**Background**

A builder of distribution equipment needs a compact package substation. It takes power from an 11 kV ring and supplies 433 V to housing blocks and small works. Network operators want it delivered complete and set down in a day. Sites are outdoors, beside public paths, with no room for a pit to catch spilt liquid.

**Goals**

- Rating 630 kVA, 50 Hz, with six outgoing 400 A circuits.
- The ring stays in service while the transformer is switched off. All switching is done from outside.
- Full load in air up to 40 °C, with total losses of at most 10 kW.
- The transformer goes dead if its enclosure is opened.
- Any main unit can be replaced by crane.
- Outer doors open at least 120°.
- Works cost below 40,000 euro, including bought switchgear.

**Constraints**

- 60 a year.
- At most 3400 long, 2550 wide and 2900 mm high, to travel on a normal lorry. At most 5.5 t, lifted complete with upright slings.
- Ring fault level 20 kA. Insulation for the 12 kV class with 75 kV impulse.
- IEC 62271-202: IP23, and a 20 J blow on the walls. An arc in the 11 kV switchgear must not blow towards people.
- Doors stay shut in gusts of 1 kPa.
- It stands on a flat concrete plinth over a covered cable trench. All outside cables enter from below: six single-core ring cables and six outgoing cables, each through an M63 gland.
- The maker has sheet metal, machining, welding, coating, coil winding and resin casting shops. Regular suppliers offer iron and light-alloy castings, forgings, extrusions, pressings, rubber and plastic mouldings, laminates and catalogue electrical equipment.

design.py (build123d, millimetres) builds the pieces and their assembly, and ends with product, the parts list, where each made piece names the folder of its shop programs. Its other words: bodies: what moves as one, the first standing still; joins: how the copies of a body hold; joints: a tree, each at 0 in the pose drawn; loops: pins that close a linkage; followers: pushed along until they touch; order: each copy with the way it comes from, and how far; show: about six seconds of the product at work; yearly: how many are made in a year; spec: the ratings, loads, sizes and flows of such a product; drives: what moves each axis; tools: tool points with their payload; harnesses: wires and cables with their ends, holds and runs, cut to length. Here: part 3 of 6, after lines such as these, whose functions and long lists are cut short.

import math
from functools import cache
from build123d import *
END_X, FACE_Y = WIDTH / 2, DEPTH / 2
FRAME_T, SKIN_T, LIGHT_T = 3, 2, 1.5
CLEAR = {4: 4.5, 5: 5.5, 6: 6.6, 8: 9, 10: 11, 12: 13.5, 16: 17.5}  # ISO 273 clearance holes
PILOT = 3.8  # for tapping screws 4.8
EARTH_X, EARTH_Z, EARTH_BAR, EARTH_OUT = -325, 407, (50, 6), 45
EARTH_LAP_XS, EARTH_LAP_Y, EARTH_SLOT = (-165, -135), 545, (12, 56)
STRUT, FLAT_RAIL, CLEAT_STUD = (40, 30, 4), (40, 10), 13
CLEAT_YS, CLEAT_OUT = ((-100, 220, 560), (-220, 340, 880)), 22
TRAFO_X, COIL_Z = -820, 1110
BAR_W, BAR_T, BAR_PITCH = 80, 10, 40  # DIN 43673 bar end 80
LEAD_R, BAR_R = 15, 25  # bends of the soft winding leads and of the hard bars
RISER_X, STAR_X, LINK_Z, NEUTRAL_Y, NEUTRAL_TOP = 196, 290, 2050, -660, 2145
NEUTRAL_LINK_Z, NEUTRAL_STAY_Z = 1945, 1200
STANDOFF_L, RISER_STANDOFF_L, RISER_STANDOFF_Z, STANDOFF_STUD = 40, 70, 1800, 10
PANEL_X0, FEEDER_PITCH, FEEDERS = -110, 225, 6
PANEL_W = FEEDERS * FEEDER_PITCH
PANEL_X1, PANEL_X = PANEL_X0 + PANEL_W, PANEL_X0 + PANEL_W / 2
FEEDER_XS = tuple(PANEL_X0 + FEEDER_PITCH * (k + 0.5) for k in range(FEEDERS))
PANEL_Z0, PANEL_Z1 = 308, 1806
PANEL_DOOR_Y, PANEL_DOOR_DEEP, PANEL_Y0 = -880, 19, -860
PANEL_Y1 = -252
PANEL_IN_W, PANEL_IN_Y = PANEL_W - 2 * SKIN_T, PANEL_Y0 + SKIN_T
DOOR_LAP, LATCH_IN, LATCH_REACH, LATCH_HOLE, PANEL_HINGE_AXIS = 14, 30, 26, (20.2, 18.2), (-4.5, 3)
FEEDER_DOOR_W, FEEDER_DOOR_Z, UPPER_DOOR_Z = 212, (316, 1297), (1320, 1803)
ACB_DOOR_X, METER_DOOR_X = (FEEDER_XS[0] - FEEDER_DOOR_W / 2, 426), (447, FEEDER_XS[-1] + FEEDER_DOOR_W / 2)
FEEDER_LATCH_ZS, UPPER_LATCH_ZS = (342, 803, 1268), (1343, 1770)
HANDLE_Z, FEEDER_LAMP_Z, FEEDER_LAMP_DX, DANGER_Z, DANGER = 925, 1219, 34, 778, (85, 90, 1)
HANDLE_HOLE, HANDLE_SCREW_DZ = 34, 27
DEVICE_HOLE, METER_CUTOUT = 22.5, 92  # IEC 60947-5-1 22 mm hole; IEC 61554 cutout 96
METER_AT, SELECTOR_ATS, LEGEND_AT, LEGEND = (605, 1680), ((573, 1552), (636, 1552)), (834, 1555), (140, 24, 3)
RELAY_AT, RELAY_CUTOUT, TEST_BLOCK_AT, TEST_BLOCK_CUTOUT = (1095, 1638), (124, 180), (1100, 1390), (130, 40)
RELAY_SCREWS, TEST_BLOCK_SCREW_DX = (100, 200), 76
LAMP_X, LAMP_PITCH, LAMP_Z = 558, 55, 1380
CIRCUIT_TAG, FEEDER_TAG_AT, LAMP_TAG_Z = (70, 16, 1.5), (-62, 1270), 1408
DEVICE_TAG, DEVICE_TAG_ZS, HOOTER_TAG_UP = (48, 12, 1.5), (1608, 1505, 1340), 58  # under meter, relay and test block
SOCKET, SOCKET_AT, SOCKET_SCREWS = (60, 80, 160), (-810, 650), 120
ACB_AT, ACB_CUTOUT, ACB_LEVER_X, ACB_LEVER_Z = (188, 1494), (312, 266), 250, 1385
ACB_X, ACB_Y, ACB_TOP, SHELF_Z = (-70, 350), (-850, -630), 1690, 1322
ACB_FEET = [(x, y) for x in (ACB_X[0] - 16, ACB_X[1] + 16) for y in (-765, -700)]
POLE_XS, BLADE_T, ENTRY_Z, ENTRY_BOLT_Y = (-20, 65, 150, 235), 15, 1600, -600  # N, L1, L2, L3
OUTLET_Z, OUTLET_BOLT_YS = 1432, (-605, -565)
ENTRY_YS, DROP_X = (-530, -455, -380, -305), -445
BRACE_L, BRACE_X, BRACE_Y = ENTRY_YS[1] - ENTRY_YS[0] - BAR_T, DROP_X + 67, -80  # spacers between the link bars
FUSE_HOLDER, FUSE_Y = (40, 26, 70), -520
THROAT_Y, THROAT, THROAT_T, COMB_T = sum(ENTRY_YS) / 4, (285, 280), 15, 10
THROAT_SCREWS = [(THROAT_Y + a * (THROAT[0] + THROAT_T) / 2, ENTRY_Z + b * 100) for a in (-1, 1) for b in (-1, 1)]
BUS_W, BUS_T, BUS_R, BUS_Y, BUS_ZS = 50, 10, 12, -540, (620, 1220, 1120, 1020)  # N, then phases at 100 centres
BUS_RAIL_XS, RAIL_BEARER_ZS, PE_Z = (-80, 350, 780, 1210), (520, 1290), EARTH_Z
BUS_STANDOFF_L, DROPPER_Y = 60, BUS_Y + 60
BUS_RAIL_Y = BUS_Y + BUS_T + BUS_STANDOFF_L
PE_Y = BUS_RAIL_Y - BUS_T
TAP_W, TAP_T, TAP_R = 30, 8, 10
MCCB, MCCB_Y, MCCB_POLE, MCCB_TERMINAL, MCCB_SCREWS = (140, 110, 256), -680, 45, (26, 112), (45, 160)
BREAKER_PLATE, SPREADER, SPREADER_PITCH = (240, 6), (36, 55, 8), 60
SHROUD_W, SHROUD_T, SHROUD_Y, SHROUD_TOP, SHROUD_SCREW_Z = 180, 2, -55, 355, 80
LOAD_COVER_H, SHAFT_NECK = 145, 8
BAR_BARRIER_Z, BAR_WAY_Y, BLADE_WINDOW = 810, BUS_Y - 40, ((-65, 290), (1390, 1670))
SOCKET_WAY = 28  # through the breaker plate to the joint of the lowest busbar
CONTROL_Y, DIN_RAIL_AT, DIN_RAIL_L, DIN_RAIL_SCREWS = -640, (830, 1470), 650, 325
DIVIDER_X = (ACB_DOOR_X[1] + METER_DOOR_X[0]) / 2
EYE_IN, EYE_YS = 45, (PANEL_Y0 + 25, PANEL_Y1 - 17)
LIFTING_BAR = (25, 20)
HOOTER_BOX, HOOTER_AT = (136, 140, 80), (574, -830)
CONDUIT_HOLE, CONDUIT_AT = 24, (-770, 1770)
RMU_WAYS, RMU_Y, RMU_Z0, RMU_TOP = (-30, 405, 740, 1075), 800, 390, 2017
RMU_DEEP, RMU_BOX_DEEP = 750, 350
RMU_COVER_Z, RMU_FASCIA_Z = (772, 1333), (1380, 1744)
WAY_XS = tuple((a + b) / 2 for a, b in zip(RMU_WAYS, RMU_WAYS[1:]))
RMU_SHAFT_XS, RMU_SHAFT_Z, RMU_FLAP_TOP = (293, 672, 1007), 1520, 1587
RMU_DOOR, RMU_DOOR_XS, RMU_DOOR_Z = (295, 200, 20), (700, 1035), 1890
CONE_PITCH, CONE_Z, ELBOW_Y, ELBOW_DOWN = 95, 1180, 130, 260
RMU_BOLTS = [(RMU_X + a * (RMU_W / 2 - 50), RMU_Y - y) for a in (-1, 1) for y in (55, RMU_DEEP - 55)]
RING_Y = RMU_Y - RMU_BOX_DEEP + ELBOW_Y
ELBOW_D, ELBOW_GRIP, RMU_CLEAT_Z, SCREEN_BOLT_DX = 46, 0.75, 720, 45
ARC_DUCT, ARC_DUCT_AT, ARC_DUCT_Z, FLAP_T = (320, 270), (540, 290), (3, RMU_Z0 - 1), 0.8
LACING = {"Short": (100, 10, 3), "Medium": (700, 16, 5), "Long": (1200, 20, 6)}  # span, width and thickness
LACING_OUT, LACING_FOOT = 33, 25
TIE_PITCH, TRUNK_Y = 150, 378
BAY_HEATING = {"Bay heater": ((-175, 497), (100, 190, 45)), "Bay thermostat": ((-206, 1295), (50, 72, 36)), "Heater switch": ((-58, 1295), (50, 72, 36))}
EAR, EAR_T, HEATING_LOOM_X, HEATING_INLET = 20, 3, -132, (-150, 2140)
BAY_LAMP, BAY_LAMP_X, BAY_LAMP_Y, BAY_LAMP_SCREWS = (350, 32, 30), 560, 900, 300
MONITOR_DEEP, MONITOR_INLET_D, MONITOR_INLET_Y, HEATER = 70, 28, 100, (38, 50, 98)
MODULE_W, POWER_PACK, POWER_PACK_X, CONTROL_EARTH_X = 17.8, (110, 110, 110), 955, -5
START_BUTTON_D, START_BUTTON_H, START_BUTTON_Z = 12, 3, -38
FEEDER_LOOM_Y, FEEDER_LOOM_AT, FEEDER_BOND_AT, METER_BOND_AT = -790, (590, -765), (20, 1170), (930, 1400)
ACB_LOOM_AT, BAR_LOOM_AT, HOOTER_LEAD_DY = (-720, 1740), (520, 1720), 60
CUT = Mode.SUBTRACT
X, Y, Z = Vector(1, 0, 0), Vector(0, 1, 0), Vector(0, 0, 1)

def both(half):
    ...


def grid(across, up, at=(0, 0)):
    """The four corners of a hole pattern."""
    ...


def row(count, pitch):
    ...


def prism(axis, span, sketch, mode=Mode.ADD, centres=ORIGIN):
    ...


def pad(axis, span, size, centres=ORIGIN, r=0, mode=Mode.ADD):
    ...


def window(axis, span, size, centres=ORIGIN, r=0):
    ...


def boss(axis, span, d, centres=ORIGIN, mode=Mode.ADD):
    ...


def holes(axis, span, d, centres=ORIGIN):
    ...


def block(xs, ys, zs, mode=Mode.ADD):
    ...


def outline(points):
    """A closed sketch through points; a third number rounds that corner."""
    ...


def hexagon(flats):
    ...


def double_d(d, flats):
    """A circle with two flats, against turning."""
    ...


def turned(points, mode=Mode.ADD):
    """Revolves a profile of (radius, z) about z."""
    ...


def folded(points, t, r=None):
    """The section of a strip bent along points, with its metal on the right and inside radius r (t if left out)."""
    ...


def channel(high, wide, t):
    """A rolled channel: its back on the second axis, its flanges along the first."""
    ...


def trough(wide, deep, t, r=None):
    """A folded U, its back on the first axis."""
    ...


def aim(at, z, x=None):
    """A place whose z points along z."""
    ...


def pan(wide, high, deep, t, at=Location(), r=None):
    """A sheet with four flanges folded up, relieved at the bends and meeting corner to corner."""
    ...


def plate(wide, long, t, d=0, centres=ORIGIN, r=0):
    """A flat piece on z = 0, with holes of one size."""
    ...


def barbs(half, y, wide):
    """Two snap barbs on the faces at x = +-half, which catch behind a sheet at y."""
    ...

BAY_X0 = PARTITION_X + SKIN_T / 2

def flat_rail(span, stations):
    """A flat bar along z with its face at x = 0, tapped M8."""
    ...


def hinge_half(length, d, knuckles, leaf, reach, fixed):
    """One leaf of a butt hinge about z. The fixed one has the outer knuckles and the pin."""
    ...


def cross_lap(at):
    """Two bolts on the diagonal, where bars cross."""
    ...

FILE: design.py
@cache
def make_lifting_bar():
    """Spans the panel, and hands the pull of two eye bolts to its sides."""
    return plate(PANEL_IN_W, *LIFTING_BAR, 12, [(x, 0) for x in both(PANEL_W / 2 - EYE_IN)])


@cache
def make_eye_bolt():
    with BuildPart() as part:
        turned([(0, -20.5), (6, -20.5), (6, 0), (15, 0), (15, 6), (9, 10), (0, 10)])
        with Locations(Location((0, 0, 28), (90, 0, 0))):
            Torus(21, 6)
    return part.part


@cache
def make_breaker_shelf():
    with BuildPart() as part:
        prism("X", both(PANEL_IN_W / 2), folded([(PANEL_IN_Y, 0), (ACB_Y[1], 0), (ACB_Y[1], -22)], FRAME_T))
        holes("Z", (-FRAME_T, 0), CLEAR[10], [(x - PANEL_X, y) for x, y in ACB_FEET])
        holes("Z", (-FRAME_T, 0), CONDUIT_HOLE, [(FEEDER_LOOM_AT[0] - PANEL_X, FEEDER_LOOM_AT[1])])
    return part.part


@cache
def make_breaker_plate():
    high, t = BREAKER_PLATE
    with BuildPart() as part:
        pad("Y", (0, t), (PANEL_IN_W, high))
        holes("Y", (0, t), 5, [p for x in FEEDER_XS for p in grid(*MCCB_SCREWS, (x - PANEL_X, 0))])
        holes("Y", (0, t), SOCKET_WAY, [(POLE_XS[3] - PANEL_X, BUS_ZS[3] - HANDLE_Z)])
    return part.part


@cache
def make_bar_barrier():
    """Shuts the phase bars off from the space where cables are made off. The neutral bar goes down through its air slot."""
    through = (0, SKIN_T)
    with BuildPart() as part:
        block((PANEL_X0 + SKIN_T, PANEL_X1 - SKIN_T), (MCCB_Y + BREAKER_PLATE[1], PANEL_Y1 - 3 * SKIN_T), through)
        window("Z", through, (BUS_RAIL_XS[-1] - BUS_RAIL_XS[0] + 30, BUS_T + 1.5), [(PANEL_X, BAR_WAY_Y + BUS_T / 2)])
        window("Z", through, [v + 2 for v in FLAT_RAIL], [(x, BUS_RAIL_Y + FLAT_RAIL[1] / 2) for x in BUS_RAIL_XS])
        window("Z", through, (BUS_W + 30, 60), [(POLE_XS[0], DROPPER_Y - BUS_T + 1)])
        block([POLE_XS[0] + x for x in both(1.5)], (BAR_WAY_Y, DROPPER_Y), through, CUT)  # slit against eddy currents
    return part.part


@cache
def make_incomer_barrier():
    """Stands behind the incoming breaker, and shuts off the entry bars, which stay live when that is open."""
    side, front = DIVIDER_X - 1.5 * SKIN_T, ACB_Y[1] + 2
    with BuildPart() as part:
        prism("Z", (SHELF_Z, PANEL_Z1), folded([(side, front - 40), (side, front), (PANEL_X0 + SKIN_T, front)], SKIN_T))
        block(BLADE_WINDOW[0], (front, front + SKIN_T), BLADE_WINDOW[1], CUT)
    return part.part


@cache
def make_feeder_divider():
    with BuildPart() as part:
        block(both(SKIN_T / 2), (PANEL_IN_Y, MCCB_Y), (PANEL_Z0 + 2 * SKIN_T, SHELF_Z - FRAME_T))
        window("X", both(SKIN_T), (40, 120), [(FEEDER_LOOM_Y, SHELF_Z - FRAME_T)], 15)
    return part.part


@cache
def make_busbar_rail():
    return flat_rail((PE_Z - 40, RAIL_BEARER_ZS[1] + STRUT[0] / 2), (PE_Z, *BUS_ZS))


@cache
def make_rail_bearer():
    with BuildPart() as part:
        prism("Z", both(PANEL_IN_W / 2), channel(*STRUT))
    return part.part


@cache
def make_meter_divider():
    """Side and back of the metering compartment; the back carries the control gear."""
    left, back = DIVIDER_X - SKIN_T / 2, CONTROL_Y + SKIN_T
    with BuildPart() as part:
        prism("Z", (SHELF_Z, PANEL_Z1), folded([(left, PANEL_IN_Y), (left, back), (PANEL_X1 - SKIN_T, back)], SKIN_T))
        block((left, left + SKIN_T), (PANEL_IN_Y, EYE_YS[0] + LIFTING_BAR[0] / 2 + 1), (PANEL_Z1 - LIFTING_BAR[1] - 1, PANEL_Z1), CUT)
        holes("X", (left, left + SKIN_T), CONDUIT_HOLE, [CONDUIT_AT, ACB_LOOM_AT])
        holes("Y", (CONTROL_Y, back), CONDUIT_HOLE, [BAR_LOOM_AT])
        holes("Y", (CONTROL_Y, back), PILOT, [(DIN_RAIL_AT[0] + x, DIN_RAIL_AT[1]) for x in both(DIN_RAIL_SCREWS / 2)])
    return part.part


@cache
def make_mounting_rail():
    """EN 60715 hat rail, 35 x 7.5."""
    half = [(0, 13.5), (-6.5, 13.5), (-6.5, 17.5), (-7.5, 17.5), (-7.5, 12.5), (-1, 12.5)]
    with BuildPart() as part:
        prism("X", both(DIN_RAIL_L / 2), outline(half + [(y, -z) for y, z in half[::-1]]))
        window("Y", (-1, 0), (15, 5.3), [(x, 0) for x in row(DIN_RAIL_L // 25, 25)], 2.6)
    return part.part


def din_foot(wide):
    """EN 60715 foot: a recess with its floor at y = 0, and two hooks behind the rail's lips."""
    for s in (-1, 1):
        prism("X", both(wide / 2), outline([(y, s * z) for y, z in [(0, 17.7), (1.2, 17.7), (1.2, 16.5), (5, 17.7), (5, 22), (0, 22)]]))


@cache
def make_terminal_row():
    ways, pitch = 36, 6
    with BuildPart() as part:
        prism("X", both(ways * pitch / 2), outline([(0, -24), (0, 24), (-28, 24), (-40, 12), (-40, -12), (-28, -24)]))
        din_foot(ways * pitch)
        holes("Y", (-40, -34), 4, [(x, z) for x in row(ways, pitch) for z in both(7)])
    return part.part


def modular_breaker(poles):
    wide = poles * MODULE_W
    with BuildPart() as part:
        prism("X", both(wide / 2), outline([(0, -45), (0, 45), (-44, 45), (-44, 22.5), (-66, 22.5), (-66, -22.5), (-44, -22.5), (-44, -45)]))
        din_foot(wide)
        pad("Y", (-76, -66), (wide - 6, 7), [(0, 6)])
    return part.part


@cache
def make_control_breaker():
    return modular_breaker(3)


@cache
def make_branch_breaker():
    return modular_breaker(1)


@cache
def make_socket_breaker():
    return modular_breaker(2)


@cache
def make_power_pack():
    """The button on its face starts it from the battery while the transformer is dead."""
    wide, deep, high = POWER_PACK
    with BuildPart() as part:
        pad("Y", (-deep, 0), (wide, high), r=3)
        din_foot(wide / 2)
        window("Y", (-deep, 2 - deep), (wide - 30, 3), [(0, z) for z in row(6, 8)])
        boss("Y", (-deep - START_BUTTON_H, -deep), START_BUTTON_D, [(0, START_BUTTON_Z)])
    return part.part


@cache
def make_hooter_box():
    with BuildPart() as part:
        add(pan(*HOOTER_BOX, LIGHT_T, aim((0, 0, 0), Y, X)))
        window("Y", (0, LIGHT_T), (METER_CUTOUT, METER_CUTOUT))
        holes("Z", (-HOOTER_BOX[1], 0), CONDUIT_HOLE + 4, [(0, HOOTER_LEAD_DY)])
    return part.part


@cache
def make_hooter_box_back():
    return plate(*HOOTER_BOX[:2], LIGHT_T)


def panel_door(wide, zs, latch_zs):
    """A tray hinged at x = 0, with a double-D hole for each latch."""
    with BuildPart() as part:
        add(pan(wide, abs(zs[1] - zs[0]), PANEL_DOOR_DEEP, SKIN_T, aim((wide / 2, 0, sum(zs) / 2), Y, X)))
        prism("Y", (0, SKIN_T), double_d(*LATCH_HOLE), CUT, [(wide - LATCH_IN, z) for z in latch_zs])
    return part.part


@cache
def make_feeder_door():
    middle, through = FEEDER_DOOR_W / 2, (0, SKIN_T)
    with BuildPart() as part:
        add(panel_door(FEEDER_DOOR_W, FEEDER_DOOR_Z, FEEDER_LATCH_ZS))
        holes("Y", through, DEVICE_HOLE, [(middle + dx, FEEDER_LAMP_Z) for dx in both(FEEDER_LAMP_DX)])
        holes("Y", through, HANDLE_HOLE, [(middle, HANDLE_Z)])
        holes("Y", through, CLEAR[4], [(middle, HANDLE_Z + dz) for dz in both(HANDLE_SCREW_DZ)])
    return part.part


@cache
def make_incomer_door():
    with BuildPart() as part:
        add(panel_door(ACB_DOOR_X[1] - ACB_DOOR_X[0], UPPER_DOOR_Z, UPPER_LATCH_ZS))
        window("Y", (0, SKIN_T), ACB_CUTOUT, [(ACB_AT[0] - ACB_DOOR_X[0], ACB_AT[1])])
    return part.part


METER_LAMPS = ("Red", "Green", "Blue", "Alarm", "Green", "Amber")  # on, off, spring charged, alarm, control live, tripped
LAMP_ATS = [(LAMP_X + k * LAMP_PITCH, LAMP_Z) for k in range(len(METER_LAMPS))]
INSTRUMENT_SCREWS = grid(*RELAY_SCREWS, RELAY_AT) + [(TEST_BLOCK_AT[0] + dx, TEST_BLOCK_AT[1]) for dx in both(TEST_BLOCK_SCREW_DX)]


@cache
def make_meter_door():
    """Hinged on the right, so drawn head down."""
    def own(points):
        return [(METER_DOOR_X[1] - x, -z) for x, z in points]

    through = (0, SKIN_T)
    with BuildPart() as part:
        add(panel_door(METER_DOOR_X[1] - METER_DOOR_X[0], [-z for z in UPPER_DOOR_Z], [-z for z in UPPER_LATCH_ZS]))
        for size, at in (((METER_CUTOUT, METER_CUTOUT), METER_AT), (RELAY_CUTOUT, RELAY_AT), (TEST_BLOCK_CUTOUT, TEST_BLOCK_AT)):
            window("Y", through, size, own([at]))
        holes("Y", through, DEVICE_HOLE, own([*LAMP_ATS, *SELECTOR_ATS]))
        holes("Y", through, CLEAR[4], own(INSTRUMENT_SCREWS))
    return part.part


@cache
def make_panel_hinge_fixed():
    return hinge_half(60, 8, 3, (-2, 1), PANEL_Y0 - PANEL_DOOR_Y - PANEL_HINGE_AXIS[1], True)


@cache
def make_panel_hinge_leaf():
    return hinge_half(60, 8, 3, (2, -PANEL_HINGE_AXIS[0]), 15, False)


LATCH_CAM_Y = PANEL_IN_Y - PANEL_DOOR_Y + 0.1


@cache
def make_latch_housing():
    d, flats = (v - 0.2 for v in LATCH_HOLE)
    with BuildPart() as part:
        prism("Y", (0, LATCH_CAM_Y - 0.2), double_d(d, flats))
        boss("Y", (-3, 0), 26)
        barbs(flats / 2, SKIN_T, 6)
        holes("Y", (-3, LATCH_CAM_Y), 12.1)
    return part.part


@cache
def make_latch_knob():
    with BuildPart() as part:
        with BuildSketch(Plane.XZ.offset(10)):
            Circle(13)
            with PolarLocations(15, 6):
                Circle(4, mode=CUT)
        extrude(amount=12)
        boss("Y", (-10, -3.1), 16)
        boss("Y", (-4, LATCH_CAM_Y), 12)
        pad("Y", (LATCH_CAM_Y, LATCH_CAM_Y + 3), (8, 8))
    return part.part


@cache
def make_latch_cam():
    with BuildPart() as part:
        prism("Y", (0, 3), outline([(-9, -9, 8), (LATCH_REACH, -9, 4), (LATCH_REACH, 9, 4), (-9, 9, 8)]))
        window("Y", (0, 3), (8, 8))
        prism("Y", (3, 7), hexagon(12))
    return part.part


@cache
def make_lamp():
    with BuildPart() as part:
        boss("Y", (-14, 0), 29)
        fillet(part.edges().sort_by(Axis.Y)[0], 5)
        boss("Y", (0, 16), 22)  # 22 mm device
        boss("Y", (16, 45), 20)
    return part.part


@cache
def make_selector_body():
    with BuildPart() as part:
        pad("Y", (-5, 0), (48, 48), r=4)
        pad("Y", (-1, 0), (40, 12), [(0, -28)])
        pad("Y", (-2, 0), DEVICE_TAG[:2], [(0, -36)])  # the carrier of its name plate
        boss("Y", (0, 16), 22)
        boss("Y", (16, 60), 20)
        holes("Y", (-5, 12), 6.1)
    return part.part


@cache
def make_selector_knob():
    with BuildPart() as part:
        boss("Y", (-14, -5.2), 26)
        pad("Y", (-28, -14), (9, 32), r=3)
        boss("Y", (-6, 11.8), 6)
    return part.part


def square_instrument(deep, t):
    """An IEC 61554 case, 96 square, that clips into sheet of thickness t."""
    case = METER_CUTOUT - 0.6
    with BuildPart() as part:
        pad("Y", (-8, 0), (96, 96), r=3)
        pad("Y", (0, deep), (case, case))
        barbs(case / 2, t, 30)
    return part.part


@cache
def make_meter():
    with BuildPart() as part:
        add(square_instrument(60, SKIN_T))
        window("Y", (-8, -6), (60, 64))
    return part.part


@cache
def make_meter_display():
    with BuildPart() as part:
        pad("Y", (-7.5, -6), (60, 64))
    return part.part


@cache
def make_hooter():
    with BuildPart() as part:
        add(square_instrument(45, LIGHT_T))
        window("Y", (-8, -5), (60, 4), [(0, z) for z in row(7, 9)])
    return part.part


@cache
def make_protection_relay():
    with BuildPart() as part:
        pad("Y", (-40, 0), (150, 225), r=10)
        pad("Y", (0, 110), [v - 2 for v in RELAY_CUTOUT])
        window("Y", (-40, -30), (112, 90), [(0, 45)], 5)
        window("Y", (-40, -37), (100, 40), [(0, -28)], 3)
        boss("Y", (-46, -40), 12, grid(120, 195))
        boss("Y", (-48, -40), 16, [(0, -75)])
        holes("Y", (-12, 0), 4, grid(*RELAY_SCREWS))
    return part.part


@cache
def make_relay_movement():
    with BuildPart() as part:
        pad("Y", (-33, -30), (112, 90), [(0, 45)], 5)
        boss("Y", (-38, -33), 26, [(x, 45) for x in row(3, 36)])
    return part.part


@cache
def make_test_block():
    with BuildPart() as part:
        pad("Y", (-36, 0), (170, 62), r=5)
        boss("Y", (-44, -36), 12, [(x, 0) for x in both(62)])
        pad("Y", (0, 25), [v - 2 for v in TEST_BLOCK_CUTOUT])
        holes("Y", (-12, 0), 4, [(x, 0) for x in both(TEST_BLOCK_SCREW_DX)])
    return part.part


@cache
def make_legend_plate():
    return plate(*LEGEND, r=3)


@cache
def make_circuit_tag():
    return plate(*CIRCUIT_TAG)


@cache
def make_device_tag():
    return plate(*DEVICE_TAG)


@cache
def make_danger_plate():
    return plate(*DANGER, r=10)


@cache
def make_handle_base():
    """Its two jaws reach behind the blade of the breaker's shaft, and let the door open only with the breaker off."""
    with BuildPart() as part:
        boss("Y", (-14, 0), 74)
        chamfer(part.edges().sort_by(Axis.Y)[0], 4)
        boss("Y", (0, 30), HANDLE_HOLE - 0.4)
        holes("Y", (-14, 27.5), 30.2)
        window("Y", (13, 30), (HANDLE_HOLE, SHAFT_NECK + 1))
        holes("Y", (-10, 0), 4, [(0, z) for z in both(HANDLE_SCREW_DZ)])
    return part.part


@cache
def make_feeder_handle():
    """Its slot takes the blade of the breaker's shaft when the door shuts."""
    with BuildPart() as part:
        boss("Y", (-26, -14.2), 56)
        prism("Y", (-46, -24), outline([(-8, 45, 6), (-14, 0), (-10, -58, 8), (10, -58, 8), (14, 0), (8, 45, 6)]))
        boss("Y", (-15, 25), 30)
        window("Y", (13, 25), (32, 4.5))
    return part.part


MCCB_TERMINALS = [(x, z) for x in row(3, MCCB_POLE) for z in both(MCCB_TERMINAL[1])]
MCCB_NOSE = MCCB[1] + 40


@cache
def make_feeder_breaker():
    """Its back lies at y = 0. The load side has spreader pads for the lugs of the outgoing cable, under a long clip-on cover that is open below."""
    wide, deep, high = MCCB
    with BuildPart() as part:
        pad("Y", (-deep, 0), (wide, high), r=3)
        pad("Y", (-MCCB_NOSE, -deep), (110, 120), r=8)
        window("Y", (-deep, -MCCB_TERMINAL[0]), (36, 36), MCCB_TERMINALS)
        holes("Y", (-MCCB_TERMINAL[0], -5), 10, MCCB_TERMINALS[1::2])
        foot, inner = -high / 2 - LOAD_COVER_H, SHROUD_W / 2 - SHROUD_T
        block(both(SHROUD_W / 2), (-deep - SHROUD_T, 0), (foot, SHROUD_T - high / 2))
        block(both(wide / 2), (-deep - SHROUD_T, -deep), (-high / 2, 22 - MCCB_TERMINAL[1]))
        block(both(inner), (-deep, -SHROUD_T), (foot, -high / 2), CUT)
        pads, end = (-MCCB_TERMINAL[0] - SPREADER[2], -MCCB_TERMINAL[0]), -high / 2 - SPREADER[1]
        for pole, lug in zip(row(3, MCCB_POLE), row(3, SPREADER_PITCH)):
            left, right = ([(pole + s * TAP_W / 2, 15 - MCCB_TERMINAL[1]), (pole + s * TAP_W / 2, -high / 2), (lug + s * SPREADER[0] / 2, end + 36), (lug + s * SPREADER[0] / 2, end)] for s in (-1, 1))
            prism("Y", pads, outline(left + right[::-1]))
        holes("Y", pads, CLEAR[12], [(x, end + 18) for x in row(3, SPREADER_PITCH)])  # for lug M12
        holes("Y", (-deep, 10 - deep), 4, [(0, SHROUD_SCREW_Z)])
        holes("Y", (-deep, 0), CLEAR[5], grid(*MCCB_SCREWS))
        holes("Y", (-deep, -24), 12, grid(*MCCB_SCREWS))
        holes("Y", (-MCCB_NOSE, 25 - MCCB_NOSE), 12.1)
    return part.part


@cache
def make_terminal_shroud():
    """Covers the taps and terminals that stay live when a feeder is off and its door is open."""
    t, half, ledge = SHROUD_T, SHROUD_W / 2, MCCB[2] / 2 + SHROUD_T
    with BuildPart() as part:
        prism("X", both(half - 3 * t), folded([(SHROUD_Y, SHROUD_TOP), (SHROUD_Y, ledge), (-MCCB[1], ledge), (-MCCB[1], SHROUD_SCREW_Z - 18)], t))
        prism("Z", (ledge + 4 * t, SHROUD_TOP), trough(SHROUD_W, 50, t), centres=[(0, SHROUD_Y - t)])
        holes("Y", (-MCCB[1] - t, -MCCB[1]), CLEAR[4], [(0, SHROUD_SCREW_Z)])
    return part.part


@cache
def make_breaker_shaft():
    tip = PANEL_DOOR_Y + 17 - MCCB_Y
    with BuildPart() as part:
        boss("Y", (tip + 16, 24.8 - MCCB_NOSE), 12)
        boss("Y", (tip + 9.5, tip + 16), SHAFT_NECK)
        pad("Y", (tip, tip + 9.5), (26, 4))
    return part.part

@cache
def make_air_circuit_breaker():
    (x, z), front = ACB_AT, PANEL_DOOR_Y - 6
    with BuildPart() as part:
        block(ACB_X, ACB_Y, (SHELF_Z, ACB_TOP))
        block((ACB_X[0] - 30, ACB_X[1] + 30), (ACB_Y[0] + 45, ACB_Y[1] - 45), (SHELF_Z, SHELF_Z + 5))
        holes("Z", (SHELF_Z, SHELF_Z + 5), CLEAR[10], ACB_FEET)
        window("Z", (ACB_TOP - 10, ACB_TOP), (60, 12), [(p, ACB_Y[1] - 70 + y) for p in POLE_XS for y in row(4, 22)])  # arc chute vents
        pad("Y", (front, ACB_Y[0]), [v - 26 for v in ACB_CUTOUT], [ACB_AT], 5)
        prism("Y", (front, front + 2), outline([(x - 88, z + 105), (x - 88, z - 150, 55), (x + 145, z + 20), (x + 145, z + 105)]), CUT)
        window("Y", (front, front + 3), (30, 150), [(x - 120, z + 25)], 3)
        pad("Y", (front - 1, front + 2), (30, 22), [(x - 45, z + 45), (x - 8, z + 45), (x - 25, z)], 3)
        boss("Y", (front - 4, front + 2), 20, [(x + 25, z + 42)])
        window("Y", (front, front + 20), (22, 232), [(ACB_LEVER_X, z - 4)])
        pad("Y", (ACB_Y[1], ENTRY_BOLT_Y + 25), (BLADE_T, BAR_W), [(p, ENTRY_Z) for p in POLE_XS])
        holes("X", ACB_X, 12, [(ENTRY_BOLT_Y, ENTRY_Z + dz) for dz in both(BAR_PITCH / 2)])
        pad("Y", (ACB_Y[1], OUTLET_BOLT_YS[1] + 20), (BUS_W, BLADE_T), [(p, OUTLET_Z + BLADE_T / 2) for p in POLE_XS])
        holes("Z", (OUTLET_Z, OUTLET_Z + BLADE_T), 12, [(p, y) for p in POLE_XS for y in OUTLET_BOLT_YS])
    return part.part


@cache
def make_charging_lever():
    with BuildPart() as part:
        prism("X", both(10.8), outline([(-8, -8, 7), (8, -8, 7), (8, 215), (-16, 215, 4), (-16, 195, 4), (-8, 185)]))
    return part.part


@cache
def make_breaker_escutcheon():
    collar = [v - 0.6 for v in ACB_CUTOUT]
    with BuildPart() as part:
        pad("Y", (-8, 0), (344, 304), r=6)
        pad("Y", (0, 9), collar)
        barbs(collar[0] / 2, SKIN_T, 120)
        window("Y", (-8, 9), [v - 6 for v in ACB_CUTOUT], r=3)
    return part.part


def entry_bar(pole):
    """From the flexible link, through the throat, to the breaker's upper terminal."""
    x, y = POLE_XS[pole] - BLADE_T / 2, ENTRY_YS[pole] + BAR_T / 2
    with BuildPart() as part:
        prism("Z", both(BAR_W / 2), folded([(DROP_X - BAR_W / 2, y), (x, y), (x, ENTRY_BOLT_Y - 20)], BAR_T, BAR_R))
        holes("Y", (y - BAR_T, y), CLEAR[12], cross_lap((DROP_X, 0)))
        holes("X", (x - BAR_T, x), CLEAR[12], [(ENTRY_BOLT_Y, z) for z in both(BAR_PITCH / 2)])
        if pole:
            holes("X", (x - BAR_T, x), 8, [(FUSE_Y, 0)])
    return part.part


@cache
def make_entry_bar_n():
    return entry_bar(0)


@cache
def make_entry_bar_l1():
    return entry_bar(1)


@cache
def make_entry_bar_l2():
    return entry_bar(2)


@cache
def make_entry_bar_l3():
    return entry_bar(3)


@cache
def make_current_transformer():
    """CT window for a bar 80 x 10, which a screw presses against its front wall."""
    with BuildPart() as part:
        pad("X", both(20), (50, 120), [(1, 0)], 8)
        window("X", both(20), (BAR_T + 2, BAR_W + 2), [(1, 0)])
        holes("Y", (0, 26), 5)
    return part.part


@cache
def make_control_fuse():
    """Its stud screws into an entry bar, so that no wire is unfused; the cap and the outgoing terminal are on top."""
    deep, wide, high = FUSE_HOLDER
    with BuildPart() as part:
        pad("X", (0, deep), (wide, high), r=3)
        boss("X", (-BAR_T, 0), 8)
        boss("Z", (high / 2, high / 2 + 12), 18, [(13, 0)])
    return part.part


THROAT_L = PANEL_X0 - BAY_X0


@cache
def make_throat_cheek():
    with BuildPart() as part:
        pad("X", (0, THROAT_L), (THROAT_T, THROAT[1] + 2 * THROAT_T))
        for span in ((0, 18), (THROAT_L - 18, THROAT_L)):
            holes("X", span, 6, [(0, z - ENTRY_Z) for _, z in THROAT_SCREWS[:2]])
    return part.part


@cache
def make_throat_lid():
    return plate(THROAT_L, THROAT[0], THROAT_T)


@cache
def make_bar_comb():
    """Two of these close the partition round the entry bars."""
    with BuildPart() as part:
        block((-COMB_T, 0), both(THROAT[0] / 2 + 22), (0, THROAT[1] / 2 + 15))
        window("X", (-COMB_T, 0), (BAR_T + 1, BAR_W), [(y - THROAT_Y, 0) for y in ENTRY_YS])
        holes("X", (-COMB_T, 0), CLEAR[6], [(y - THROAT_Y, z - ENTRY_Z) for y, z in THROAT_SCREWS[1::2]])
    return part.part


def dropper(pole):
    """From the breaker's lower terminal down behind the busbars, and forward onto its own."""
    z, lap, run = BUS_ZS[pole], BUS_Y + 2 * BUS_T, DROPPER_Y
    path = [(OUTLET_BOLT_YS[0] - 20, OUTLET_Z), (run, OUTLET_Z), (run, z + 90), (lap, z + 42), (lap, z - BUS_W / 2)]
    with BuildPart() as part:
        prism("X", both(BUS_W / 2), folded(path, BUS_T, BUS_R))
        holes("Z", (OUTLET_Z - BUS_T, OUTLET_Z), CLEAR[12], [(0, y) for y in OUTLET_BOLT_YS])  # DIN 43673 bar end 50
        holes("Y", (lap - BUS_T, lap), 12, [(0, z)])  # tapped, so that the joint is tightened from the front
    return part.part


@cache
def make_dropper_n():
    return dropper(0)


@cache
def make_dropper_l1():
    return dropper(1)


@cache
def make_dropper_l2():
    return dropper(2)


@cache
def make_dropper_l3():
    return dropper(3)


def tap_xs(pole):
    return [x + MCCB_POLE * (pole - 2 if pole else 1) for x in FEEDER_XS]


def busbar(pole, fed=True):
    """Tapped M10 for each feeder. The earth bar takes the control wiring's earth too, and stands out of the panel's side for its link."""
    through = (0, BUS_T)
    with BuildPart() as part:
        pad("X", (BUS_RAIL_XS[0] - 13 if fed else EARTH_LAP_XS[0] - 18, BUS_RAIL_XS[-1] + 13), (BUS_T, BUS_W), [(BUS_T / 2, 0)])
        holes("Y", through, CLEAR[8], [(x, 0) for x in BUS_RAIL_XS])
        holes("Y", through, 10, [(x, 0) for x in tap_xs(pole)])
        if fed:
            holes("Y", through, CLEAR[12], [(POLE_XS[pole], 0)])
        else:
            holes("Y", through, 6, [(CONTROL_EARTH_X, 0)])
            holes("Y", through, 10, [(x, 0) for x in EARTH_LAP_XS])
    return part.part


@cache
def make_busbar_n():
    return busbar(0)


@cache
def make_busbar_l1():
    return busbar(1)


@cache
def make_busbar_l2():
    return busbar(2)


@cache
def make_busbar_l3():
    return busbar(3)


@cache
def make_panel_earth_bar():
    return busbar(0, fed=False)


@cache
def make_neutral_link():
    """The one place where the neutral is earthed: from the star point's riser to the main earth bar, ahead of the breaker and the current transformers."""
    (wide, t), riser = EARTH_BAR, TRAFO_X + STAR_X
    run, knee = EARTH_X + t / 2, NEUTRAL_LINK_Z - 60
    path = [(riser + t, NEUTRAL_LINK_Z + wide / 2), (riser + t, knee), (run, knee), (run, EARTH_Z + 110), (run - t, EARTH_Z + 70), (run - t, EARTH_Z - wide / 2)]
    with BuildPart() as part:
        prism("Y", both(wide / 2), folded(path, t, TAP_R))
        holes("X", (riser, run), CLEAR[10], [(0, NEUTRAL_LINK_Z), (0, NEUTRAL_STAY_Z)])
        holes("X", (riser, run), CLEAR[12], [(0, EARTH_Z)])
    return part.part


def feeder_tap(pole):
    """From the breaker's terminal onto the top busbar from below, or onto the others from above."""
    front, z, terminal = MCCB_Y - MCCB_TERMINAL[0] - TAP_T, BUS_ZS[pole], HANDLE_Z + MCCB_TERMINAL[1]
    lap, run, end = (BUS_Y - TAP_T, z - 40, z + 15) if z == max(BUS_ZS) else (BUS_Y, z + 60, z - 15)
    with BuildPart() as part:
        prism("X", both(TAP_W / 2), folded([(front, terminal - 15), (front, run), (lap, run), (lap, end)], TAP_T, TAP_R))
        holes("Y", (front, front + TAP_T), CLEAR[10], [(0, terminal)])  # DIN 43673 bar end 30
        holes("Y", (BUS_Y - TAP_T, BUS_Y), CLEAR[10], [(0, z)])
    return part.part


@cache
def make_feeder_tap_l1():
    return feeder_tap(1)


@cache
def make_feeder_tap_l2():
    return feeder_tap(2)


@cache
def make_feeder_tap_l3():
    return feeder_tap(3)


def standoff(length, stud=STANDOFF_STUD):
    """A moulded bar support with an M8 stud below and an M8 insert above."""
    with BuildPart() as part:
        turned([(0, -stud), (4, -stud), (4, 0), (18, 0), (18, 10), (14, 14), (14, length - 14), (18, length - 10), (18, length), (4, length), (4, length - 14), (0, length - 14)])
    return part.part


@cache
def make_bar_support():
    return standoff(STANDOFF_L)


@cache
def make_busbar_support():
    return standoff(BUS_STANDOFF_L)


@cache
def make_riser_support():
    return standoff(RISER_STANDOFF_L)


@cache
def make_bar_spacer():
    return standoff(BRACE_L, BAR_T + STANDOFF_STUD)


# ======== Services

def lacing_bar(kind):
    """A strip that stands off the sheet on two feet, for looms to be tied to."""
    span, wide, t = LACING[kind]
    leg = [(span / 2 + LACING_FOOT, 0), (span / 2, 0), (span / 2, LACING_OUT - t)]
    with BuildPart() as part:
        prism("Y", both(wide / 2), folded(leg + [(-x, z) for x, z in leg[::-1]], t))
    return part.part


@cache
def make_short_lacing_bar():
    return lacing_bar("Short")


@cache
def make_medium_lacing_bar():
    return lacing_bar("Medium")


@cache
def make_long_lacing_bar():
    return lacing_bar("Long")


@cache
def make_temperature_monitor():
    with BuildPart() as part:
        add(square_instrument(MONITOR_DEEP, SKIN_T))
        window("Y", (-8, -6), (70, 40))
    return part.part


@cache
def make_bay_light():
    long, wide, high = BAY_LAMP
    with BuildPart() as part:
        prism("X", both(long / 2), outline([(-wide / 2, 0), (wide / 2, 0), (wide / 2, -high, 12), (-wide / 2, -high, 12)]))
        for span, d in (((-high, 0), CLEAR[5]), ((-high, -EAR_T), 11)):
            holes("Z", span, d, [(x, 0) for x in both(BAY_LAMP_SCREWS / 2)])
    return part.part


@cache
def make_service_socket():
    """Its back lies at x = 0, and its wires leave by a spigot through the panel's side."""
    deep, wide, high = SOCKET
    with BuildPart() as part:
        pad("X", (15 - deep, 0), (wide, high), r=6)
        boss("X", (-deep, 15 - deep), 56, [(0, high / 4)])
        pad("X", (5 - deep, 15 - deep), (24, 40), [(0, -high / 4)], 3)
        boss("X", (0, 6), CONDUIT_HOLE - 1)
        holes("X", (-10, 0), 4, [(0, z) for z in both(SOCKET_SCREWS / 2)])
    return part.part


@cache
def make_panel_heater():
    wide, deep, high = HEATER
    with BuildPart() as part:
        pad("Y", (-deep, 0), (wide, high), r=4)
        din_foot(wide)
        window("Y", (-deep, 3 - deep), (wide - 12, 4), [(0, z) for z in row(7, 10)])
    return part.part


def wall_case(piece):
    """A case with its back at y = 0 and a fixing ear above and below; gives its sizes."""
    wide, high, deep = BAY_HEATING[piece][1]
    pad("Y", (0, deep), (wide, high), r=4)
    pad("Y", (0, EAR_T), (EAR, high + 2 * EAR), r=5)
    holes("Y", (0, EAR_T), CLEAR[5], [(0, z) for z in both((high + EAR) / 2)])
    return wide, high, deep


@cache
def make_bay_heater():
    with BuildPart() as part:
        wide, high, deep = wall_case("Bay heater")
        window("Y", (deep - 3, deep), (wide - 24, 4), [(0, z) for z in row(high // 14, 12)])
    return part.part


@cache
def make_bay_thermostat():
    with BuildPart() as part:
        _, high, deep = wall_case("Bay thermostat")
        boss("Y", (deep, deep + 8), 28, [(0, high / 8)])
        window("Y", (deep - 2, deep), (3, 14), [(x, -high / 3) for x in row(5, 7)])
    return part.part


@cache
def make_heater_switch():
    with BuildPart() as part:
        _, _, deep = wall_case("Heater switch")
        prism("X", both(10), outline([(deep, -16), (deep + 7, -16), (deep + 2, 16), (deep, 16)]))
    return part.part


# ======== Ring main unit, bought complete

RMU_TAPPED, RMU_RAIL_Y = 14, RING_Y - RMU_Y - CLEAT_OUT
TEE_XS = [WAY_XS[0] + dx for dx in row(3, CONE_PITCH)]
CONE = [(35, 0), (35, 15), (28, 15), (23, 105)]  # EN 50181 outer cone C
CONE_FOOT, CONE_TIP, CONE_TAPPED = CONE[2][1], CONE[3][1], 29
CONE_XS = [x + dx for x in WAY_XS for dx in row(3, CONE_PITCH)]
RMU_RAIL_HOLES = [(x + dx, RMU_CLEAT_Z) for x in CONE_XS for dx in (0, SCREEN_BOLT_DX)]  # a cleat and a screen's lug under each bushing
RMU_BUTTONS = [*grid(46, 47, (-102, 20)), (-195, 22), (-262, 44), (-262, -50)]


def cone_places():
    return [aim((x, -RMU_BOX_DEEP, CONE_Z), Y, X) for x in CONE_XS]


@cache
def make_ring_main_unit():
    sides, wall = (RMU_WAYS[0], RMU_WAYS[-1]), 3
    with BuildPart() as bushing:
        turned([(0, 0), *CONE, (8, CONE_TIP), (8, CONE_TIP - CONE_TAPPED), (0, CONE_TIP - CONE_TAPPED)])
    with BuildPart() as part:
        block(sides, (-RMU_DEEP, 0), (RMU_Z0, RMU_FASCIA_Z[1]))
        block(sides, (-RMU_BOX_DEEP, 0), (RMU_FASCIA_Z[1], RMU_TOP))
        block((sides[0] + wall, sides[1] - wall), (wall - RMU_DEEP, -RMU_BOX_DEEP - wall), (RMU_Z0 + wall, CONE_Z - 100), CUT)  # arc vent room
        window("Z", (RMU_Z0, RMU_Z0 + wall), ARC_DUCT, [(ARC_DUCT_AT[0], ARC_DUCT_AT[1] - RMU_Y)])
        for left, right in zip(RMU_WAYS, RMU_WAYS[1:]):
            block((left + wall, right - wall), (-RMU_BOX_DEEP, -wall), (RMU_Z0 + wall, RMU_COVER_Z[1]), CUT)
            block((left + 15, right - 15), (10 - RMU_BOX_DEEP, -90), (RMU_Z0, RMU_Z0 + wall), CUT)
            block((left + 15, right - 15), (-wall, 0), (RMU_COVER_Z[0] + 15, RMU_COVER_Z[1] - 15), CUT)
            for zs in ((RMU_Z0, RMU_COVER_Z[0] - 6), (RMU_FASCIA_Z[0], RMU_FASCIA_Z[1] - 3)):
                block((left + 2, right - 2), (0, 10), zs)
            boss("Y", (10, 14), 12, [(x, RMU_Z0 + z) for x in (left + 18, right - 18) for z in (25, 110, 195)])
        block(sides, (0, 16), (RMU_COVER_Z[1] + 12, RMU_FASCIA_Z[0] - 12))
        boss("Y", (16, 19), 10, [(x, (RMU_COVER_Z[1] + RMU_FASCIA_Z[0]) / 2) for left, right in zip(RMU_WAYS, RMU_WAYS[1:]) for x in (left + 85, right - 85)])
        for x in RMU_WAYS[1:-1]:
            block((x - 1.5, x + 1.5), (-2, 0), (RMU_FASCIA_Z[1], RMU_TOP), CUT)  # seams between the control boxes
        for x in RMU_DOOR_XS:
            window("Y", (-150, 0), [v - 30 for v in RMU_DOOR[:2]], [(x - RMU_DOOR[0] / 2, RMU_DOOR_Z)])
            for z in both(RMU_DOOR[1] / 2 + 4.2):
                block((x - 4, x + 4), (0, RMU_DOOR[2] + 4), (RMU_DOOR_Z + z - 4, RMU_DOOR_Z + z + 4))
            boss("Z", [RMU_DOOR_Z + z for z in both(RMU_DOOR[1] / 2 + 1)], 5, [(x, RMU_DOOR[2])])
        pad("Y", (0, 14), (60, 100), [(315, 1925)], 4)
        pad("Y", (0, 10), (60, 60), [(188, 1864)], 4)
        boss("Y", (0, 12), 24, [(x, 1847) for x in (98, 145)])
        pad("Y", (10, 20), (125, 170), [(65, 1630)], 5)
        pad("Y", (10, 14), (60, 40), [(x, 1627) for x in RMU_SHAFT_XS[1:]], 3)
        boss("Y", (10, 20), 44, [(RMU_SHAFT_XS[2], 1690)])
        holes("Y", (-40, 10), 30.2, [(x, RMU_SHAFT_Z) for x in RMU_SHAFT_XS])
        tab = (-BUS_RAIL_Y - RMU_Y, -PE_Y - RMU_Y)
        block((EARTH_LAP_XS[0] - 18, sides[0]), tab, (RMU_Z0, EARTH_Z + EARTH_BAR[0] / 2))  # the end of its earth bar
        holes("Y", tab, 10, [(x, EARTH_Z) for x in EARTH_LAP_XS])
        feet = [(x, y - RMU_Y) for x, y in RMU_BOLTS]
        pad("Z", (RMU_Z0, RMU_Z0 + RMU_TAPPED), (30, 30), feet)
        holes("Z", (RMU_Z0, RMU_Z0 + RMU_TAPPED), 12, feet)
        rail = (RMU_RAIL_Y - RMU_TAPPED, RMU_RAIL_Y)
        block(sides, rail, [RMU_CLEAT_Z + z for z in both(20)])  # earthed rail for cleats and cable screens
        holes("Y", rail, 8, RMU_RAIL_HOLES)
        with Locations(*cone_places()):
            add(bushing.part)
    return part.part


def cable_cover(wide):
    high = RMU_COVER_Z[1] - RMU_COVER_Z[0]
    grip = high / 2 - 95
    with BuildPart() as part:
        pad("Y", (0, 10), (wide - 4, high))
        pad("Y", (-3, 0), (wide - 30.4, high - 30.4))
        window("Y", (-3, 8), (wide - 36, high - 36))
        prism("Z", (grip - 5, grip + 5), folded([(-70, 10), (-70, 42), (70, 42), (70, 10)], 8))
    return part.part


@cache
def make_ring_cable_cover():
    return cable_cover(RMU_WAYS[2] - RMU_WAYS[1])


@cache
def make_tee_cable_cover():
    return cable_cover(RMU_WAYS[1] - RMU_WAYS[0])


@cache
def make_switch_shaft():
    with BuildPart() as part:
        boss("Y", (-39.8, 8), 30)
        prism("Y", (-20, 8), hexagon(19), CUT)
    return part.part


@cache
def make_shaft_flap():
    """A padlockable flap over each operating shaft, hinged at its top."""
    with BuildPart() as part:
        pad("Y", both(5), (100, 140), [(0, -70)], 6)
        boss("X", both(44), 10)
        window("Y", (2, 5), (50, 26), [(0, -35)], 3)
    return part.part


@cache
def make_control_door():
    wide, high, deep = RMU_DOOR
    with BuildPart() as part:
        block((-wide, 0), (-deep, 0), both(high / 2))
        block((SKIN_T - wide, -SKIN_T), (-deep, -SKIN_T), both(high / 2 - SKIN_T), CUT)
        holes("Y", (-SKIN_T, 0), 30, RMU_BUTTONS)
        boss("Z", both(high / 2), 10)
        holes("Z", both(high / 2), 5.2)
    return part.part


@cache
def make_control_buttons():
    with BuildPart() as part:
        pad("Y", (-6, -SKIN_T), (220, 130), [(-172, -4)])
        boss("Y", (-SKIN_T, 8), 30, RMU_BUTTONS)
        boss("Y", (8, 16), 22, RMU_BUTTONS)
    return part.part


@cache
def make_voltage_indicator():
    with BuildPart() as part:
        pad("Y", (0, 10), (92, 48), r=3)
        window("Y", (8, 10), (36, 22), [(12, 2)])
    return part.part


@cache
def make_cable_elbow():
    """Its rubber cone is under size, and is stretched over the bushing."""
    with BuildPart() as part:
        turned([*[(r - ELBOW_GRIP, z) for r, z in CONE[2:]], (8, CONE_TIP), (8, 80), (0, 80), (0, 205), (30, 205), (38, 180), (38, 15)])
        boss("Y", (30, ELBOW_DOWN), ELBOW_D, [(0, ELBOW_Y)])
    return part.part


# ======== Layout: where each copy stands, what holds it, and when it goes in

PLACES, BODIES = {}, {"frame": []}
JOINS, JOINTS, LOOPS, FOLLOWERS, DRIVES, HARNESSES = [], [], [], [], [], []
POLES = ("N", "L1", "L2", "L3")
HERE, HALF_TURN, HEAD_DOWN = Location(), Rot(0, 0, 180), Rot(0, 180, 0)


def xyz(v):
    return [round(c, 5) for c in Vector(v)]


def point(at, *p):
    return xyz((at * Pos(*p)).position)


def heading(at, way):
    return xyz((at * Pos(way)).position - at.position)


def join(how, copies, others):
    """Joins each copy to each of the others."""
    JOINS.extend([a, b, how] for a in copies for b in others)


def pair(how, copies, others):
    """Joins the copies to the others one by one."""
    JOINS.extend([a, b, how] for a, b in zip(copies, others))


def joint(name, on, at, axis, span=None, kind="hinge", **more):
    """The body of this name moves on another, about or along an axis of the place at."""
    JOINTS.append({"name": name, "type": kind, "on": on, "moves": name, "at": xyz(at.position), "axis": heading(at, axis), **({"range": list(span)} if span else {}), **more})


class Module:
    """A sub-assembly: places and ways are given in its own frame, and its steps are kept in order."""

    def __init__(self, name, at=HERE, body="frame", steps=None):
        self.name, self.at, self.body, self.steps = name, at, body, [] if steps is None else steps

    def within(self, at, body=None):
        """The same steps, in a frame of its own."""
        return Module(self.name, self.at * at, body or self.body, self.steps)

    def place(self, piece, places=(HERE,), body=None):
        known = PLACES.setdefault(piece, [])
        copies = [f"{piece}-{len(known) + k + 1}" for k in range(len(places))]
        known.extend(self.at * at for at in places)
        BODIES.setdefault(body or self.body, []).extend(copies)
        return copies

    def step(self, copies, *moves, **more):
        """Moves lead from the place outward."""
        ways = [heading(self.at, move) for move in moves]
        way_in = {"path": ways} if len(ways) > 1 else {"from": xyz(Vector(ways[0]).normalized()), "travel": round(moves[0].length)} if ways else {}
        self.steps.append({"put": list(copies), **way_in, **more})
        return copies

    def put(self, piece, places, *moves, body=None, **more):
        return self.step(self.place(piece, places, body), *moves, **more)

    def take(self, module, *moves):
        self.steps.append({"group": module.name, "steps": module.steps})
        self.step(["@" + module.name], *moves)

    def fasten(self, piece, seats, out, grip=None, body=None, then=(), nuts_then=()):
        """Screws, bolts, rivets or nuts on these seats; with a grip, each bolt gets its nut. Further moves lead out of tight places."""
        size = piece.split()[-1].split("x")
        copies = self.put(piece, [aim(p, out) for p in seats], out * (int(size[1]) + 2 if size[1:] else 25), *then, body=body)
        if grip:
            self.fasten(f"Washer nut {size[0]}", [Vector(p) - out * grip for p in seats], -out, body=body, then=nuts_then)
        return copies


LACING_BARS, DOOR_BONDS = {}, {}


def fit_lacing_bar(m, name, kind, at, out, along, sheet):
    """A lacing bar, welded to a sheet at this point of its face."""
    place = aim(at, out, along)
    bar = m.put(f"{kind} lacing bar", [place], out * 40)
    join("weld", bar, sheet)
    LACING_BARS[name] = (bar[0], m.at * place)


def copy_at(piece, *spot):
    """The copy of a piece that stands nearest to a point."""
    places = PLACES[piece]
    return f"{piece}-{1 + min(range(len(places)), key=lambda k: (places[k].position - Vector(*spot)).length)}"


class Loom:
    """A harness: its ends, what holds it, the runs between these, and its wires."""

    def __init__(self, name, after=None):
        self.parts = {"name": name, **({"after": after} if after else {}), "ends": {}, "holds": {}, "runs": [], "wires": [], "cables": []}
        HARNESSES.append(self.parts)

    def end(self, name, on, at, out, across=None, by="ferrule", **more):
        self.parts["ends"][name] = {"on": on, "by": by, "at": xyz(at), "out": xyz(out), **({"row": xyz(across)} if across else {}), **({"pitch": 6} if by == "ferrule" else {}), **more}
        return name

    def device(self, name, piece, at, out, across=X, **more):
        return self.end(name, copy_at(piece, at), at, out, across, **more)

    def hold(self, name, at, along, **how):
        self.parts["holds"][name] = {**how, "at": xyz(at), "along": xyz(along)}
        return name

    def run(self, *via, cover=None):
        """Ends and holds in turn, with the free length to the next and the points that it is led through."""
        via = [xyz(v) if isinstance(v, (tuple, Vector)) else v for v in via]
        self.parts["runs"].append({"via": via, "cover": cover} if cover else via)

    def taut(self, a, b, cover=None):
        """A straight run between two holds."""
        self.run(a, round(math.dist(*(self.parts["holds"][name]["at"] for name in (a, b))) + 0.1, 1), b, cover=cover)

    def lace(self, bar, stations, d, cover=None):
        """Ties a bundle along a lacing bar, at stations from its middle and as needed between them; d is its diameter, or one for each station."""
        (copy, place), ds = LACING_BARS[bar], d if isinstance(d, tuple) else [d] * len(stations)

        def tie(u, across):
            return self.hold(f"{bar} at {u:.0f}", point(place, u, 0, LACING_OUT + across / 2), heading(place, X), tie=copy)

        ties = [tie(u, across) for u, across in zip(stations, ds)]
        for k, (u, v) in enumerate(zip(stations, stations[1:])):
            spans = 1 + int(abs(v - u) // TIE_PITCH)
            chain = [ties[k], *(tie(u + (v - u) * n / spans, min(ds[k:k + 2])) for n in range(1, spans)), ties[k + 1]]
            for a, b in zip(chain, chain[1:]):
                self.taut(a, b, cover)
        return ties

    def net(self, name, wire, *pins, amps=None):
        """Wires looped from pin to pin."""
        self.parts["wires"] += [[name, a, b, wire, *([amps] if amps else [])] for a, b in zip(pins, pins[1:])]

    def cable(self, kind, d, start, end, cores):
        self.parts["cables"].append({"kind": kind, "d": d, "from": start, "to": end, "cores": cores})


def through(at, way):
    """The points that lead a run square through a hole."""
    return [Vector(at) + way * d for d in both(12)]


def side_frame(s):
    """The front (-1) or rear (1) face: y inward."""
    return Pos(0, s * FACE_Y, 0) * Rot(0, 0, 90 + 90 * s)


def end_frame(s):
    """The left (-1) or right (1) end: y inward."""
    return Pos(s * END_X, 0, 0) * Rot(0, 0, 90 * s)


SIDES = [(kind, frame(s)) for kind, frame in (("Long", side_frame), ("End", end_frame)) for s in (-1, 1)]
